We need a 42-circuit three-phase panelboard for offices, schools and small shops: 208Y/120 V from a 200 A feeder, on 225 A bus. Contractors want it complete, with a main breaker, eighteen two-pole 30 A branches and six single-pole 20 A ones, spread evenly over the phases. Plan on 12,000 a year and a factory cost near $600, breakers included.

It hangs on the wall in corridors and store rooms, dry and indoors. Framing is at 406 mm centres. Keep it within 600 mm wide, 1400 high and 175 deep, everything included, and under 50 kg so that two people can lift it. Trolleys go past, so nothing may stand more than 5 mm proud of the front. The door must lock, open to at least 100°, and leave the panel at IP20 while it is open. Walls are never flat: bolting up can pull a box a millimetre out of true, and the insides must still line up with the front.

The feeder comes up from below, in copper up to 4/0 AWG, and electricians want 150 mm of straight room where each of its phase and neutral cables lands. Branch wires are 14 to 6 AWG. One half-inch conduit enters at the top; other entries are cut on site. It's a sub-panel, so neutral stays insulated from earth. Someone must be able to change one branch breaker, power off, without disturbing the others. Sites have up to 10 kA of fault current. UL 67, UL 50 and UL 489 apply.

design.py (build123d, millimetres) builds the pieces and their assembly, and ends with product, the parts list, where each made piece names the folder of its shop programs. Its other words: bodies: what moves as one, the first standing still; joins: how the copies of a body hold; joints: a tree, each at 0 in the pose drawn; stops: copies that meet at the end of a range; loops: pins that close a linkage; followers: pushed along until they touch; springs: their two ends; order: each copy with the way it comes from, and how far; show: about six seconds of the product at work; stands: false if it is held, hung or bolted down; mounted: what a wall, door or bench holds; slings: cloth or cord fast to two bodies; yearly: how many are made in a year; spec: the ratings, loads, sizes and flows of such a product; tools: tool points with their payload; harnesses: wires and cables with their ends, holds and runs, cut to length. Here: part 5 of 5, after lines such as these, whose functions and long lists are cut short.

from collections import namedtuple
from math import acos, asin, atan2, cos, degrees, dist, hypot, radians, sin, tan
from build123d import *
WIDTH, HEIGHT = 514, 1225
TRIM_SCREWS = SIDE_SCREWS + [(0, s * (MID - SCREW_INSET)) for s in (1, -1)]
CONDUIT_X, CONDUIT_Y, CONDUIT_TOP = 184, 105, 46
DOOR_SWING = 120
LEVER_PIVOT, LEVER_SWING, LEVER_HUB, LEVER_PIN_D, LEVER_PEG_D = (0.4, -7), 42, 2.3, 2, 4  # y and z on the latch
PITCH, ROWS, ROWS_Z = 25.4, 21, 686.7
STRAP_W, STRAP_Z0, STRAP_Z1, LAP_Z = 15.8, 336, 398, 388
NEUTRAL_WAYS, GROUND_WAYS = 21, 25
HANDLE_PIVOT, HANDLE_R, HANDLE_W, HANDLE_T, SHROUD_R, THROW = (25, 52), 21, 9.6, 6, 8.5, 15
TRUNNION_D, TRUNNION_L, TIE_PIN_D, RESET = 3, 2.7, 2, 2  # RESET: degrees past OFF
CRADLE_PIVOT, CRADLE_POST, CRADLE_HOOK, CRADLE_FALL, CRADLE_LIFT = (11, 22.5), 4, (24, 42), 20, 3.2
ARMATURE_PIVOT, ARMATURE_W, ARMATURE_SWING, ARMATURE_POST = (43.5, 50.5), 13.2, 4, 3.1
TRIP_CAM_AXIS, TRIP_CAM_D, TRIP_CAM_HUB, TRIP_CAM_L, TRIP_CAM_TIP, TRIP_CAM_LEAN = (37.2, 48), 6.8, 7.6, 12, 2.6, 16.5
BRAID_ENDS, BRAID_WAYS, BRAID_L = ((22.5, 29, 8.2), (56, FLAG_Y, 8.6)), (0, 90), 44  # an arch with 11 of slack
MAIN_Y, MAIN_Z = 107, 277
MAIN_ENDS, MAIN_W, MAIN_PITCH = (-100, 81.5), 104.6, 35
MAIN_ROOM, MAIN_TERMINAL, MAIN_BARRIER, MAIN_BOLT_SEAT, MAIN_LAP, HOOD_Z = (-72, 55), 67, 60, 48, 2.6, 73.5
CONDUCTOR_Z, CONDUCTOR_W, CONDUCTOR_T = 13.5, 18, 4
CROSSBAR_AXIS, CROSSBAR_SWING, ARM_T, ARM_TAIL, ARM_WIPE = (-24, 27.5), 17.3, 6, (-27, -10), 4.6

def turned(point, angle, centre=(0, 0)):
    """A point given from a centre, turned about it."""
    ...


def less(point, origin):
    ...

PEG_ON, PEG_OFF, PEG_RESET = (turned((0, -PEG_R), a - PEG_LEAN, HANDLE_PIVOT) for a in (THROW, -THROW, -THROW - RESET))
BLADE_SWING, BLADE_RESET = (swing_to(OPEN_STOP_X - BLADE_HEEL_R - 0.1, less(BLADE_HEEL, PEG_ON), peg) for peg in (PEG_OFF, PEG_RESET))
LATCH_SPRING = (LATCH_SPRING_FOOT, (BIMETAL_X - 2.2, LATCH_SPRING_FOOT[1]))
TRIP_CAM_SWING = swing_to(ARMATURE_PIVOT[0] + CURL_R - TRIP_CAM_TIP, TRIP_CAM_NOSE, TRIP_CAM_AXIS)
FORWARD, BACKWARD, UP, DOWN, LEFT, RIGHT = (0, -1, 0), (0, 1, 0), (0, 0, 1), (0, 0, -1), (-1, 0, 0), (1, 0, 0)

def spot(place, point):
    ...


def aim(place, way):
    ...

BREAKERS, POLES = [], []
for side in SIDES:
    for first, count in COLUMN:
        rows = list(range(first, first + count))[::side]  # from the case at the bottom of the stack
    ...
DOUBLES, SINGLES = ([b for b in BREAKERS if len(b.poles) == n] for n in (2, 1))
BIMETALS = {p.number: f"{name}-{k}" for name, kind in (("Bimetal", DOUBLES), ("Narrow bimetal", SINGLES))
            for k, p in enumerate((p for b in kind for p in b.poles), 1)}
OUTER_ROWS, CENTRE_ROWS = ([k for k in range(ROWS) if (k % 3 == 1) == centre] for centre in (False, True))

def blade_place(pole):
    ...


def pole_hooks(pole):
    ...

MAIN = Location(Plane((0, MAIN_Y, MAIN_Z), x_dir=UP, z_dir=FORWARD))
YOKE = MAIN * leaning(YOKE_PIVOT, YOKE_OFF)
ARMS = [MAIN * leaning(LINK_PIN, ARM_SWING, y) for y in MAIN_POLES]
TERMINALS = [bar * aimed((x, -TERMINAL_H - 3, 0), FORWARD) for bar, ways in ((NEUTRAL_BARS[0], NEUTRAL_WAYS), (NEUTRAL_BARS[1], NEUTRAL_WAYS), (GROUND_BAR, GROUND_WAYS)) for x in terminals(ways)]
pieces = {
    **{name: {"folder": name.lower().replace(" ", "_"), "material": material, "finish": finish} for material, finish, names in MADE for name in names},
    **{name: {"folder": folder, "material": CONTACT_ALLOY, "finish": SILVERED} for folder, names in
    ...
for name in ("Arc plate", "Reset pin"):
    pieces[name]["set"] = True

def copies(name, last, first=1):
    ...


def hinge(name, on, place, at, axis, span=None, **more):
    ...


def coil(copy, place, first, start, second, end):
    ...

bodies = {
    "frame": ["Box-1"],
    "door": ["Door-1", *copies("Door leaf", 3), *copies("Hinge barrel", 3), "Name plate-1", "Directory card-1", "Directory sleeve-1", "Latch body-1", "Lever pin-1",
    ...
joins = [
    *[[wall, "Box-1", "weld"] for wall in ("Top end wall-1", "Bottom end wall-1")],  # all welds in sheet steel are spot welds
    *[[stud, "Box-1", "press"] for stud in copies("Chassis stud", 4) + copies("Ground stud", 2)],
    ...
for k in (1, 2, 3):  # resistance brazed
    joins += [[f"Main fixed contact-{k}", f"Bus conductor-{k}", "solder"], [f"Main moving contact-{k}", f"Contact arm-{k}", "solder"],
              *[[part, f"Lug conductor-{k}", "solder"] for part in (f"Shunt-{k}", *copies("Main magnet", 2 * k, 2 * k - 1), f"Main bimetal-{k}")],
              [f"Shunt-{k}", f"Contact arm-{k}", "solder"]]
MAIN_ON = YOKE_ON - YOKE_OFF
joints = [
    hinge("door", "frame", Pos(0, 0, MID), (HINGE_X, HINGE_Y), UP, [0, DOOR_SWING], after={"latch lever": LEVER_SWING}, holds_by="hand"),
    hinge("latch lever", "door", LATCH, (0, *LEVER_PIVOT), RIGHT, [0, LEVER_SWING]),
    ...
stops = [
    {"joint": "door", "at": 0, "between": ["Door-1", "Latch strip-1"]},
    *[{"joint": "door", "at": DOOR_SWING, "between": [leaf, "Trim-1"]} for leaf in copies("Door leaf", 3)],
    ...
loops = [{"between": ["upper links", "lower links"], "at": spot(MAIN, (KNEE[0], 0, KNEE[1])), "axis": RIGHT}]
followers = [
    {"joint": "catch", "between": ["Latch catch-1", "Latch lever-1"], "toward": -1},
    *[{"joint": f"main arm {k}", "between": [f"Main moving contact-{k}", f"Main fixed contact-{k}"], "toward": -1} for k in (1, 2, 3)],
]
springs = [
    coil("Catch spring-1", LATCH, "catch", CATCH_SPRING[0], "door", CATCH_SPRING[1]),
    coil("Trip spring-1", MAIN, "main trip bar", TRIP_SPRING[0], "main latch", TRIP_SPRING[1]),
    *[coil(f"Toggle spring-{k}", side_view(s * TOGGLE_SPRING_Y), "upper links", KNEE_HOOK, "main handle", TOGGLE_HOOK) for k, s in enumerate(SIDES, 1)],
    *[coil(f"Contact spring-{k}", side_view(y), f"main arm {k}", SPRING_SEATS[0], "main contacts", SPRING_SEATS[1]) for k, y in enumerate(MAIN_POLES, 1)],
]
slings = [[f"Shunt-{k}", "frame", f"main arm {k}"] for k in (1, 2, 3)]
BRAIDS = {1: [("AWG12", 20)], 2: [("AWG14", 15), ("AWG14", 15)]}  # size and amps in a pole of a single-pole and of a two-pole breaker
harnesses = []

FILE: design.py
# Branch joints carry their circuit's number: odd on the left, even on the right.
for b in BREAKERS:
    handle, trip = f"handle {b.circuit}", f"trip cam {b.circuit}"
    k = (DOUBLES if b in DOUBLES else SINGLES).index(b) + 1
    on, off = (0, -2 * THROW) if b.on else (2 * THROW, 0)
    bodies[handle] = [f"Pole handle-{p.number}" for p in b.poles] + [f"Handle tie-{k}", f"Tie pin-{k}"] * (b in DOUBLES)
    bodies[trip] = [f"Trip cam-{p.number}" for p in b.poles] + [f"Trip bar-{k}"] * (b in DOUBLES)
    joints += [hinge(handle, "frame", b.place, HANDLE_PIVOT, UP, [off - RESET, on]), hinge(trip, "frame", b.place, TRIP_CAM_AXIS, UP, [0, TRIP_CAM_SWING])]
    joins += [[f"Tie pin-{k}", f"Handle tie-{k}", "press"]] * (b in DOUBLES)  # a push fit; the rivet clamps the tie between the handles
    for p in b.poles:
        n, blade_joint, cradle_joint, latch = p.number, f"blade {p.circuit}", f"cradle {p.circuit}", f"armature {p.circuit}"
        closed = 0 if b.on else -BLADE_SWING - 2 * THROW
        bodies[blade_joint], bodies[cradle_joint], bodies[latch] = [f"Blade-{n}", f"Moving contact-{n}"], [f"Cradle-{n}"], [f"Armature-{n}"]
        joins += [[f"Moving contact-{n}", f"Blade-{n}", "solder"], [f"Fixed contact-{n}", f"Line strap-{n}", "solder"],
                  [BIMETALS[n], f"Load strap-{n}", "solder"],  # all three are resistance brazed
                  [f"Magnet-{n}", BIMETALS[n], "weld"], [f"Calibration screw-{n}", f"Load strap-{n}", "glue"]]  # thread lock
        joins += [[f"Tie pin-{k}", f"Pole handle-{n}", "stake"], [f"Trip bar-{k}", f"Trip cam-{n}", "press"]] * (b in DOUBLES)
        joints += [hinge(latch, "frame", p.place, ARMATURE_PIVOT, UP, [0, ARMATURE_SWING]),
                   hinge(cradle_joint, "frame", p.place, CRADLE_PIVOT, UP, [-CRADLE_FALL, CRADLE_LIFT]),
                   hinge(blade_joint, handle, blade_place(p), (0, 0), UP, [closed, closed + BLADE_RESET + 2 * THROW + RESET])]
        followers += [{"joint": latch, "between": [f"Armature-{n}", f"Trip cam-{n}", BIMETALS[n]], "toward": -1},
                      {"joint": cradle_joint, "between": [f"Cradle-{n}", f"Armature-{n}", f"Pole handle-{n}", f"Trip cam-{n}"], "toward": -1}]
        followers += [{"joint": blade_joint, "between": [f"Moving contact-{n}", f"Fixed contact-{n}"], "pushed": True},
                      {"joint": blade_joint, "between": [f"Blade-{n}", f"Cradle-{n}", f"Pole case-{n}"], "pushed": True}]
        blade_way, bimetal_way = (turned((1, 0), way) for way in BRAID_WAYS)
        # The braid comes down on the flag square to the bimetal's travel, and its sleeve keeps it off magnet and load strap.
        harnesses.append({
            "name": f"Braid {p.circuit}", "after": f"@blade {n}",
            "ends": {"blade": {"on": f"Blade-{n}", "by": "weld", "at": spot(blade_place(p), less(BRAID_ENDS[0], PEG_ON)), "out": aim(blade_place(p), blade_way)},
                     "bimetal": {"on": BIMETALS[n], "by": "weld", "at": spot(p.place, BRAID_ENDS[1]), "out": aim(p.place, bimetal_way)}},
            "runs": [["blade", BRAID_L, "bimetal"]],
            "wires": [[f"CKT{p.circuit}", "blade.1", "bimetal.1", f"{size} PTFE flex brown", amps] for size, amps in BRAIDS[len(b.poles)]]})
        springs += [coil(f"Pole spring-{n}", p.place, cradle_joint, CRADLE_HOOK, blade_joint, pole_hooks(p)[1]),
                    coil(f"Latch spring-{n}", p.place, latch, LATCH_SPRING[0], "frame", LATCH_SPRING[1])]


# ---- Order of assembly

def put(names, way=None, travel=40, **more):
    step = {"put": [names] if isinstance(names, str) else list(names), **more}
    return {**step, "from": way, "travel": travel} if way else step


def group(name, *steps):
    return {"group": name, "steps": list(steps)}


def pole_steps(p):
    n = p.number
    side, outward, inward = (aim(p.place, way) for way in (UP, RIGHT, LEFT))
    return group(
        f"pole {n}",
        put(f"Pole case-{n}"),
        group(f"line end {n}", put(f"Line strap-{n}"), put(f"Fixed contact-{n}", outward, 5)),
        group(f"latch {n}", put(f"Cradle-{n}"), put(f"Armature-{n}", outward, 10), put(f"Pole handle-{n}", FORWARD, 25)),
        put([f"@line end {n}", f"@latch {n}"], side, 30),
        put([f"Trip cam-{n}", f"Latch spring-{n}"], side, 30),
        group(f"load end {n}", put(f"Load strap-{n}"),  # the braid is welded on here, on the bench
              group(f"trip element {n}", put(BIMETALS[n]), put(f"Magnet-{n}", outward, 10)), put(f"@trip element {n}", inward, 10),
              put([f"Pole lug-{n}", f"Calibration screw-{n}"], outward, 25), put(f"Lug screw-{n}", FORWARD, 30),
              group(f"blade {n}", put(f"Blade-{n}"), put(f"Moving contact-{n}", inward, 10)), put(f"@blade {n}", inward, 10)),
        put([f"@load end {n}", f"Arc chute-{n}"], side, 30),
        put(f"Pole spring-{n}", path=[aim(p.place, (-5, 0, 0)), aim(p.place, (0, 0, 30))]))  # down beside the handle's fork, then between its prongs


def breaker_steps(b):
    side, steps = aim(b.place, UP), []
    for p in b.poles:
        if steps:
            steps.append(put(f"Trip bar-{DOUBLES.index(b) + 1}", side, 30))
        steps += [pole_steps(p), put(f"@pole {p.number}", side, 30), put(f"Pole cover-{p.number}", side, 40)]
    if b in DOUBLES:
        k = DOUBLES.index(b) + 1
        steps += [put(copies("Long rivet", 4 * k, 4 * k - 3), side, 55), put(f"Handle tie-{k}", FORWARD, 15), put(f"Tie pin-{k}", side, 50)]
    else:
        k = SINGLES.index(b) + 1
        steps += [put(copies("Short rivet", 4 * k, 4 * k - 3), side, 30)]
    return [group(f"breaker {b.circuit}", *steps), put(f"@breaker {b.circuit}", path=[[4 * b.side, 0, 0], [0, -90, 0]])]


def main_pole_steps(k):
    return group(f"main pole {k}", put(f"Lug conductor-{k}"), *[put(plate, BACKWARD, 25) for plate in copies("Main magnet", 2 * k, 2 * k - 1)],
                 put(f"Main bimetal-{k}", FORWARD), put(f"Shunt-{k}", UP, 10),
                 group(f"arm {k}", put(f"Contact arm-{k}"), put(f"Main moving contact-{k}", BACKWARD)), put(f"@arm {k}", FORWARD))


def chute_steps(k):
    return [group(f"chute {k}", put(f"Arc cheek-{2 * k - 1}"), put(copies("Arc plate", 6 * k, 6 * k - 5), LEFT, 5), put(f"Arc cheek-{2 * k}", LEFT, 5)),
            put(f"@chute {k}", FORWARD, 90)]


def barrier_name(row):
    return f"Centre barrier-{CENTRE_ROWS.index(row) + 1}" if row in CENTRE_ROWS else f"Outer barrier-{OUTER_ROWS.index(row) + 1}"

main_steps = group(
    "main breaker",
    put("Main base-1"), put(copies("Feeder lug nut", 3), FORWARD, 60), put(copies("Feeder lug washer", 3), FORWARD, 60),
    *[group(f"fixed contact {k}", put(f"Bus conductor-{k}"), put(f"Main fixed contact-{k}", FORWARD, 5)) for k in (1, 2, 3)],
    put([f"@fixed contact {k}" for k in (1, 2, 3)], FORWARD), put(copies("Arc runner", 3), FORWARD), put(copies("Conductor screw", 3), FORWARD, 50),
    group("mechanism",
          put("Crossbar-1"), put(copies("Contact spring", 3), aim(ARMS[0], DOWN), 20),
          *[main_pole_steps(k) for k in (1, 2, 3)], put([f"@main pole {k}" for k in (1, 2, 3)], BACKWARD, 50),
          group("toggle", put("Main cradle-1"), put("Link stop pin-1", LEFT, 12), put("Upper link-1", RIGHT, 5), put("Upper link-2", LEFT, 5), put("Toggle pin-1", LEFT, 12),
                put("Knee pin-1", LEFT, 25), put("Lower link-1", RIGHT, 10), put("Lower link-2", LEFT, 10)),
          put("@toggle", aim(ARMS[0], (-0.3, 0, 1))), put("Crossbar pin-2", LEFT, 70), put("Crossbar pin-1", RIGHT), put("Crossbar pin-3", LEFT),
          put(copies("Cradle spacer", 2), FORWARD), put("Main frame-1", UP, 75), put(["Cradle pin-1", "Stop pin-1"], LEFT, 70),
          group("knob", put("Main handle-1"), put("Handle insert-1", aim(YOKE, DOWN))),
          group("yoke", put("Main yoke-1"), put("Reset pin-1", aim(MAIN, FORWARD)), put(copies("Toggle spring", 2), BACKWARD),
                put("@knob", aim(YOKE, UP)), put("Handle screw-1", aim(YOKE, DOWN))),
          # The yoke is lowered until the springs hook on the knee pin, and a jig then draws it up to its studs.
          put("@yoke", FORWARD), put("Yoke stud-1", RIGHT), put("Yoke stud-2", LEFT)),
    put("@mechanism", FORWARD, 50), put(copies("Conductor screw", 6, 4) + copies("Heater screw", 3), FORWARD, 80),
    put(copies("Frame screw", 2), BACKWARD, 20), put("Back sheet-1", BACKWARD, 10),
    *[step for k in (1, 2, 3) for step in chute_steps(k)], put(copies("Vent baffle", 3), FORWARD, 70),
    group("trip unit", put("Main trip bar-1"), put(copies("Main armature", 3), BACKWARD, 10), put(copies("Armature rivet", 3), FORWARD, 25),
          put(copies("Trip insert", 3), DOWN, 20), put(copies("Trip screw", 3), DOWN, 20)),
    put("@trip unit", FORWARD, 50), put("Trip spring-1", FORWARD), put("Main latch-1", path=[[0, -4.2, 0], [0, 0, -8], [0, -40, 0]]), put("Main latch pin-1", LEFT, 70),
    put("Main cover-1", path=[[0, -12.2, -0.1], [0, -4, -0.5], [0, -70, 0]]), put(copies("Main cover screw", 4), FORWARD),
    *[put(copies(part, 3), FORWARD, 70) for part in ("Feeder lug", "Feeder lug screw", "Feeder screw")])
chassis_steps = group(
    "chassis",
    put("Bus base-1"), put(["Bar A-1", "Bar B-1", "Bar C-1"], BACKWARD), put(copies("Bar screw", 3), FORWARD, 50),
    *[put(barrier_name(row), UP, (row + 3) * PITCH) for row in reversed(range(ROWS))],
    put("Bus base-2", FORWARD, 50), put(copies("Bar screw", 6, 4), FORWARD, 50),
    put(copies("Outer connector", len(OUTER_ROWS)) + copies("Centre connector", len(CENTRE_ROWS)), FORWARD, 50),
    put(copies("Outer connector screw", len(OUTER_ROWS)), FORWARD), put(copies("Centre connector screw", len(CENTRE_ROWS)), BACKWARD, 20),
    put(copies("Outer strap", 2), BACKWARD), put("Centre strap-1", FORWARD, 50), put(copies("Lap washer", 3), FORWARD), put(copies("Lap bolt", 3), FORWARD, 50),
    put(copies("Lap washer", 9, 7), BACKWARD), put(copies("Lap nut", 3), BACKWARD),
    put("Left rail-1", LEFT, 60), put("Right rail-1", RIGHT, 60), put(copies("Base screw", 4), FORWARD),
    *[group(f"bracket {k}", put(f"Bracket-{k}"), put(f"Bracket nut-{k}", BACKWARD)) for k in (1, 2, 3, 4)],
    put("Main pan-1", path=[[0, 0, -15], [0, -50, 0]]), put([f"@bracket {k}" for k in (1, 2, 3, 4)], FORWARD),
    put(copies("Pan screw", 4) + copies("Bracket screw", 8), FORWARD),
    put(copies("Neutral post", 2), FORWARD, 100), put(copies("Post screw", 2), BACKWARD, 20),
    group("neutral", put("Neutral plate-1"), put(["Neutral riser-1", "Neutral bar-1", "Feeder lug-4"], FORWARD), put(["Neutral bar-2", "Feeder lug screw-4"], FORWARD, 50),
          put([*copies("Neutral screw", 2), *copies("Riser screw", 2), "Feeder screw-4", *copies("Terminal screw", 2 * NEUTRAL_WAYS)], FORWARD),
          put("Feeder lug washer-4", BACKWARD, 20), put(["Feeder lug nut-4", *copies("Neutral nut", 4)], BACKWARD, 20)),
    put("@neutral", FORWARD, 70), put(copies("Plate screw", 2), FORWARD, 70),
    main_steps, put("@main breaker", path=[[0, 0, STRAP_Z0 - MAIN_Z - MAIN_ENDS[1] - 2], [0, -70, 0]]),
    put(copies("Main screw", 4) + copies("Lap washer", 6, 4), FORWARD, 110), put(copies("Terminal bolt", 3), FORWARD, 100),
    *[step for b in BREAKERS for step in breaker_steps(b)], put(copies("Line screw", len(POLES)), FORWARD, 90))
dead_front_steps = group(
    "dead front",
    put("Branch cover-1"), put(["Left side rail-1", "Right side rail-1"], BACKWARD), put(["Top cover-1", "Main panel-1"], BACKWARD, 50),
    put(copies("Cover screw", 7), LEFT), put(copies("Cover screw", 14, 8), RIGHT), put(copies("Number strip", 6), FORWARD, 20))
front_steps = group(
    "front",
    put("Trim-1"), put(["Latch strip-1", "Hinge strip-1"], BACKWARD, 10), put(copies("End strip", 2), BACKWARD, 10), put("Door-1", FORWARD, 10),
    *[group(f"gooseneck {k}", put(f"Door leaf-{k}"), put(f"Hinge barrel-{k}", path=[[-5, 0, 0], [0, -15, 0]])) for k in (1, 2, 3)],
    *[group(f"hinge {k}", put(f"Frame leaf-{k}"), put(f"@gooseneck {k}", BACKWARD, 15), put(f"Hinge pin-{k}", UP, 60)) for k in (1, 2, 3)],
    put([f"@hinge {k}" for k in (1, 2, 3)], BACKWARD, 10), put(copies("Hinge guard", 3), BACKWARD, 30),
    group("latch", put("Latch body-1"), put("Latch lever-1", FORWARD, 25), put("Lever pin-1", RIGHT), put(["Lock barrel-1", "Lock plug-1"], FORWARD, 20),
          put("Lock nut-1", BACKWARD, 20), put("Lock cam-1", BACKWARD, 10), put("Cam screw-1", BACKWARD, 15)),
    put("@latch", FORWARD, 25), put("Latch catch-1", path=[[6, 0, 0], [0, 4.6, 0], [3, 3, 0], [0, 25, 0]]), put("Catch spring-1", BACKWARD, 25),
    put("Latch cover-1", BACKWARD, 25), put(copies("Latch screw", 2), BACKWARD, 25),
    put("Directory card-1", BACKWARD, 25), put("Directory sleeve-1", BACKWARD, 25), put("Name plate-1", FORWARD, 10))
order = [
    put("Box-1"), put("Top end wall-1", UP), put("Bottom end wall-1", DOWN),
    put(copies("Chassis stud", 4) + copies("Ground stud", 2), BACKWARD),
    *[put(f"Trim nut-{k}", path=[[0, 5, 0], [-x / 5, 0, -z / 10], [0, -30, 0]]) for k, (x, z) in enumerate(TRIM_SCREWS, 1)],
    put(["Ground bar-1", *copies("Levelling nut", 4)], FORWARD, 160),
    put(copies("Ground washer", 2), FORWARD, 160),
    put(copies("Ground nut", 2) + copies("Terminal screw", len(TERMINALS), 2 * NEUTRAL_WAYS + 1), FORWARD, 160),
    put("Conduit connector-1", UP, 15), put("Conduit nut-1", path=[[0, 0, -40], [0, -130, 0]]), put("Conduit stub-1", UP, 25), put("Conduit screw-1", BACKWARD, 10),
    chassis_steps, put("@chassis", FORWARD, 160), put(copies("Chassis nut", 4), FORWARD, 160),
    dead_front_steps, put("@dead front", FORWARD, 60), put(copies("Dead front screw", 4), FORWARD, 70),
    front_steps, put("@front", FORWARD), put(copies("Trim screw", 8), FORWARD, 25),
]


def switch(side, on):
    handles = {f"handle {b.circuit}": 2 * THROW * (on - b.on) for b in BREAKERS if b.side == side}
    blades = {f"blade {p.circuit}": (BLADE_SWING + 2 * THROW) * (p.on - on) for p in POLES if p.side == side}
    return {"move": {**handles, **blades}, "seconds": 0.3, "steady": True}


product = {
    "name": "42-circuit three-phase panelboard",
    "yearly": 12000,
    "pieces": pieces, "bodies": bodies, "joins": joins, "joints": joints, "stops": stops, "loops": loops, "followers": followers, "springs": springs, "slings": slings,
    # Supply: 208Y/120 V, 60 Hz, 200 A, by the installer's feeder, which ends at the three lugs of the main, the neutral lug and the ground bar.
    # Main breaker, straps, bars (225 A) and connectors feed 36 poles of 30 A and 6 of 20 A, whose lugs take the installer's branch wires.
    # Earth: the ground bar and the chassis are nutted to studs in the box; dead front and trim are screwed down on spots left bare, into tapped
    # collars and clinch nuts, and the door hangs on bare hinge pins and carries nothing live. The neutral is insulated from the box, as in a panel fed from a service.
    # Nothing is driven, and there is no control circuit; the only wires are the braids inside the poles.
    "harnesses": harnesses,
    "order": order,
    "show": [
        {"move": {"lock": 90}, "seconds": 0.4},
        {"move": {"lock": 0}, "seconds": 0.4},
        {"move": {"latch lever": LEVER_SWING}, "seconds": 0.5},
        {"move": {"door": DOOR_SWING}, "seconds": 2},
        {"move": {"latch lever": 0}, "seconds": 0.5},
        switch(-1, False), switch(1, False),
        {"move": {"main handle": MAIN_ON}, "seconds": 0.8},
        {"move": {"main contacts": -CROSSBAR_SWING, "main cradle": 0}, "seconds": 0.2},
        switch(-1, True), switch(1, True),
    ],
    "stands": False,
    "mounted": ["Box-1"],
    "spec": {
        "size": [WIDTH, None, HEIGHT + CONDUIT_TOP],
        "grams": 45000,
        "volts": 208, "amps": 225, "hz": 60, "ka": 10, "bil_kv": 4, "watts_lost": 130, "cooling": "AN", "ip": 20,
        "swap": {"pull": FORWARD, "grip": "Pole case-1", "release": "line screws", "live": False, "tools": True},  # a branch breaker, with trim and dead front off
        "mates": [
            ["Chassis stud-1", "stud M6"],
            ["Bus conductor-2", "lug M6", spot(MAIN, (MAIN_TERMINAL, 0, CONDUCTOR_Z)), BACKWARD],
            ["Top end wall-1", "conduit hole, trade size 1/2"],
            ["Feeder lug-1", "cable port 4/0 AWG"],
            ["Pole lug-1", "wire port 14 to 6 AWG"],
            ["Line strap-1", "bolt-on line tab"],
            ["Pole case-1", "rail hook"],
            ["Box-1", "wall fixing"],
        ],
    },
}
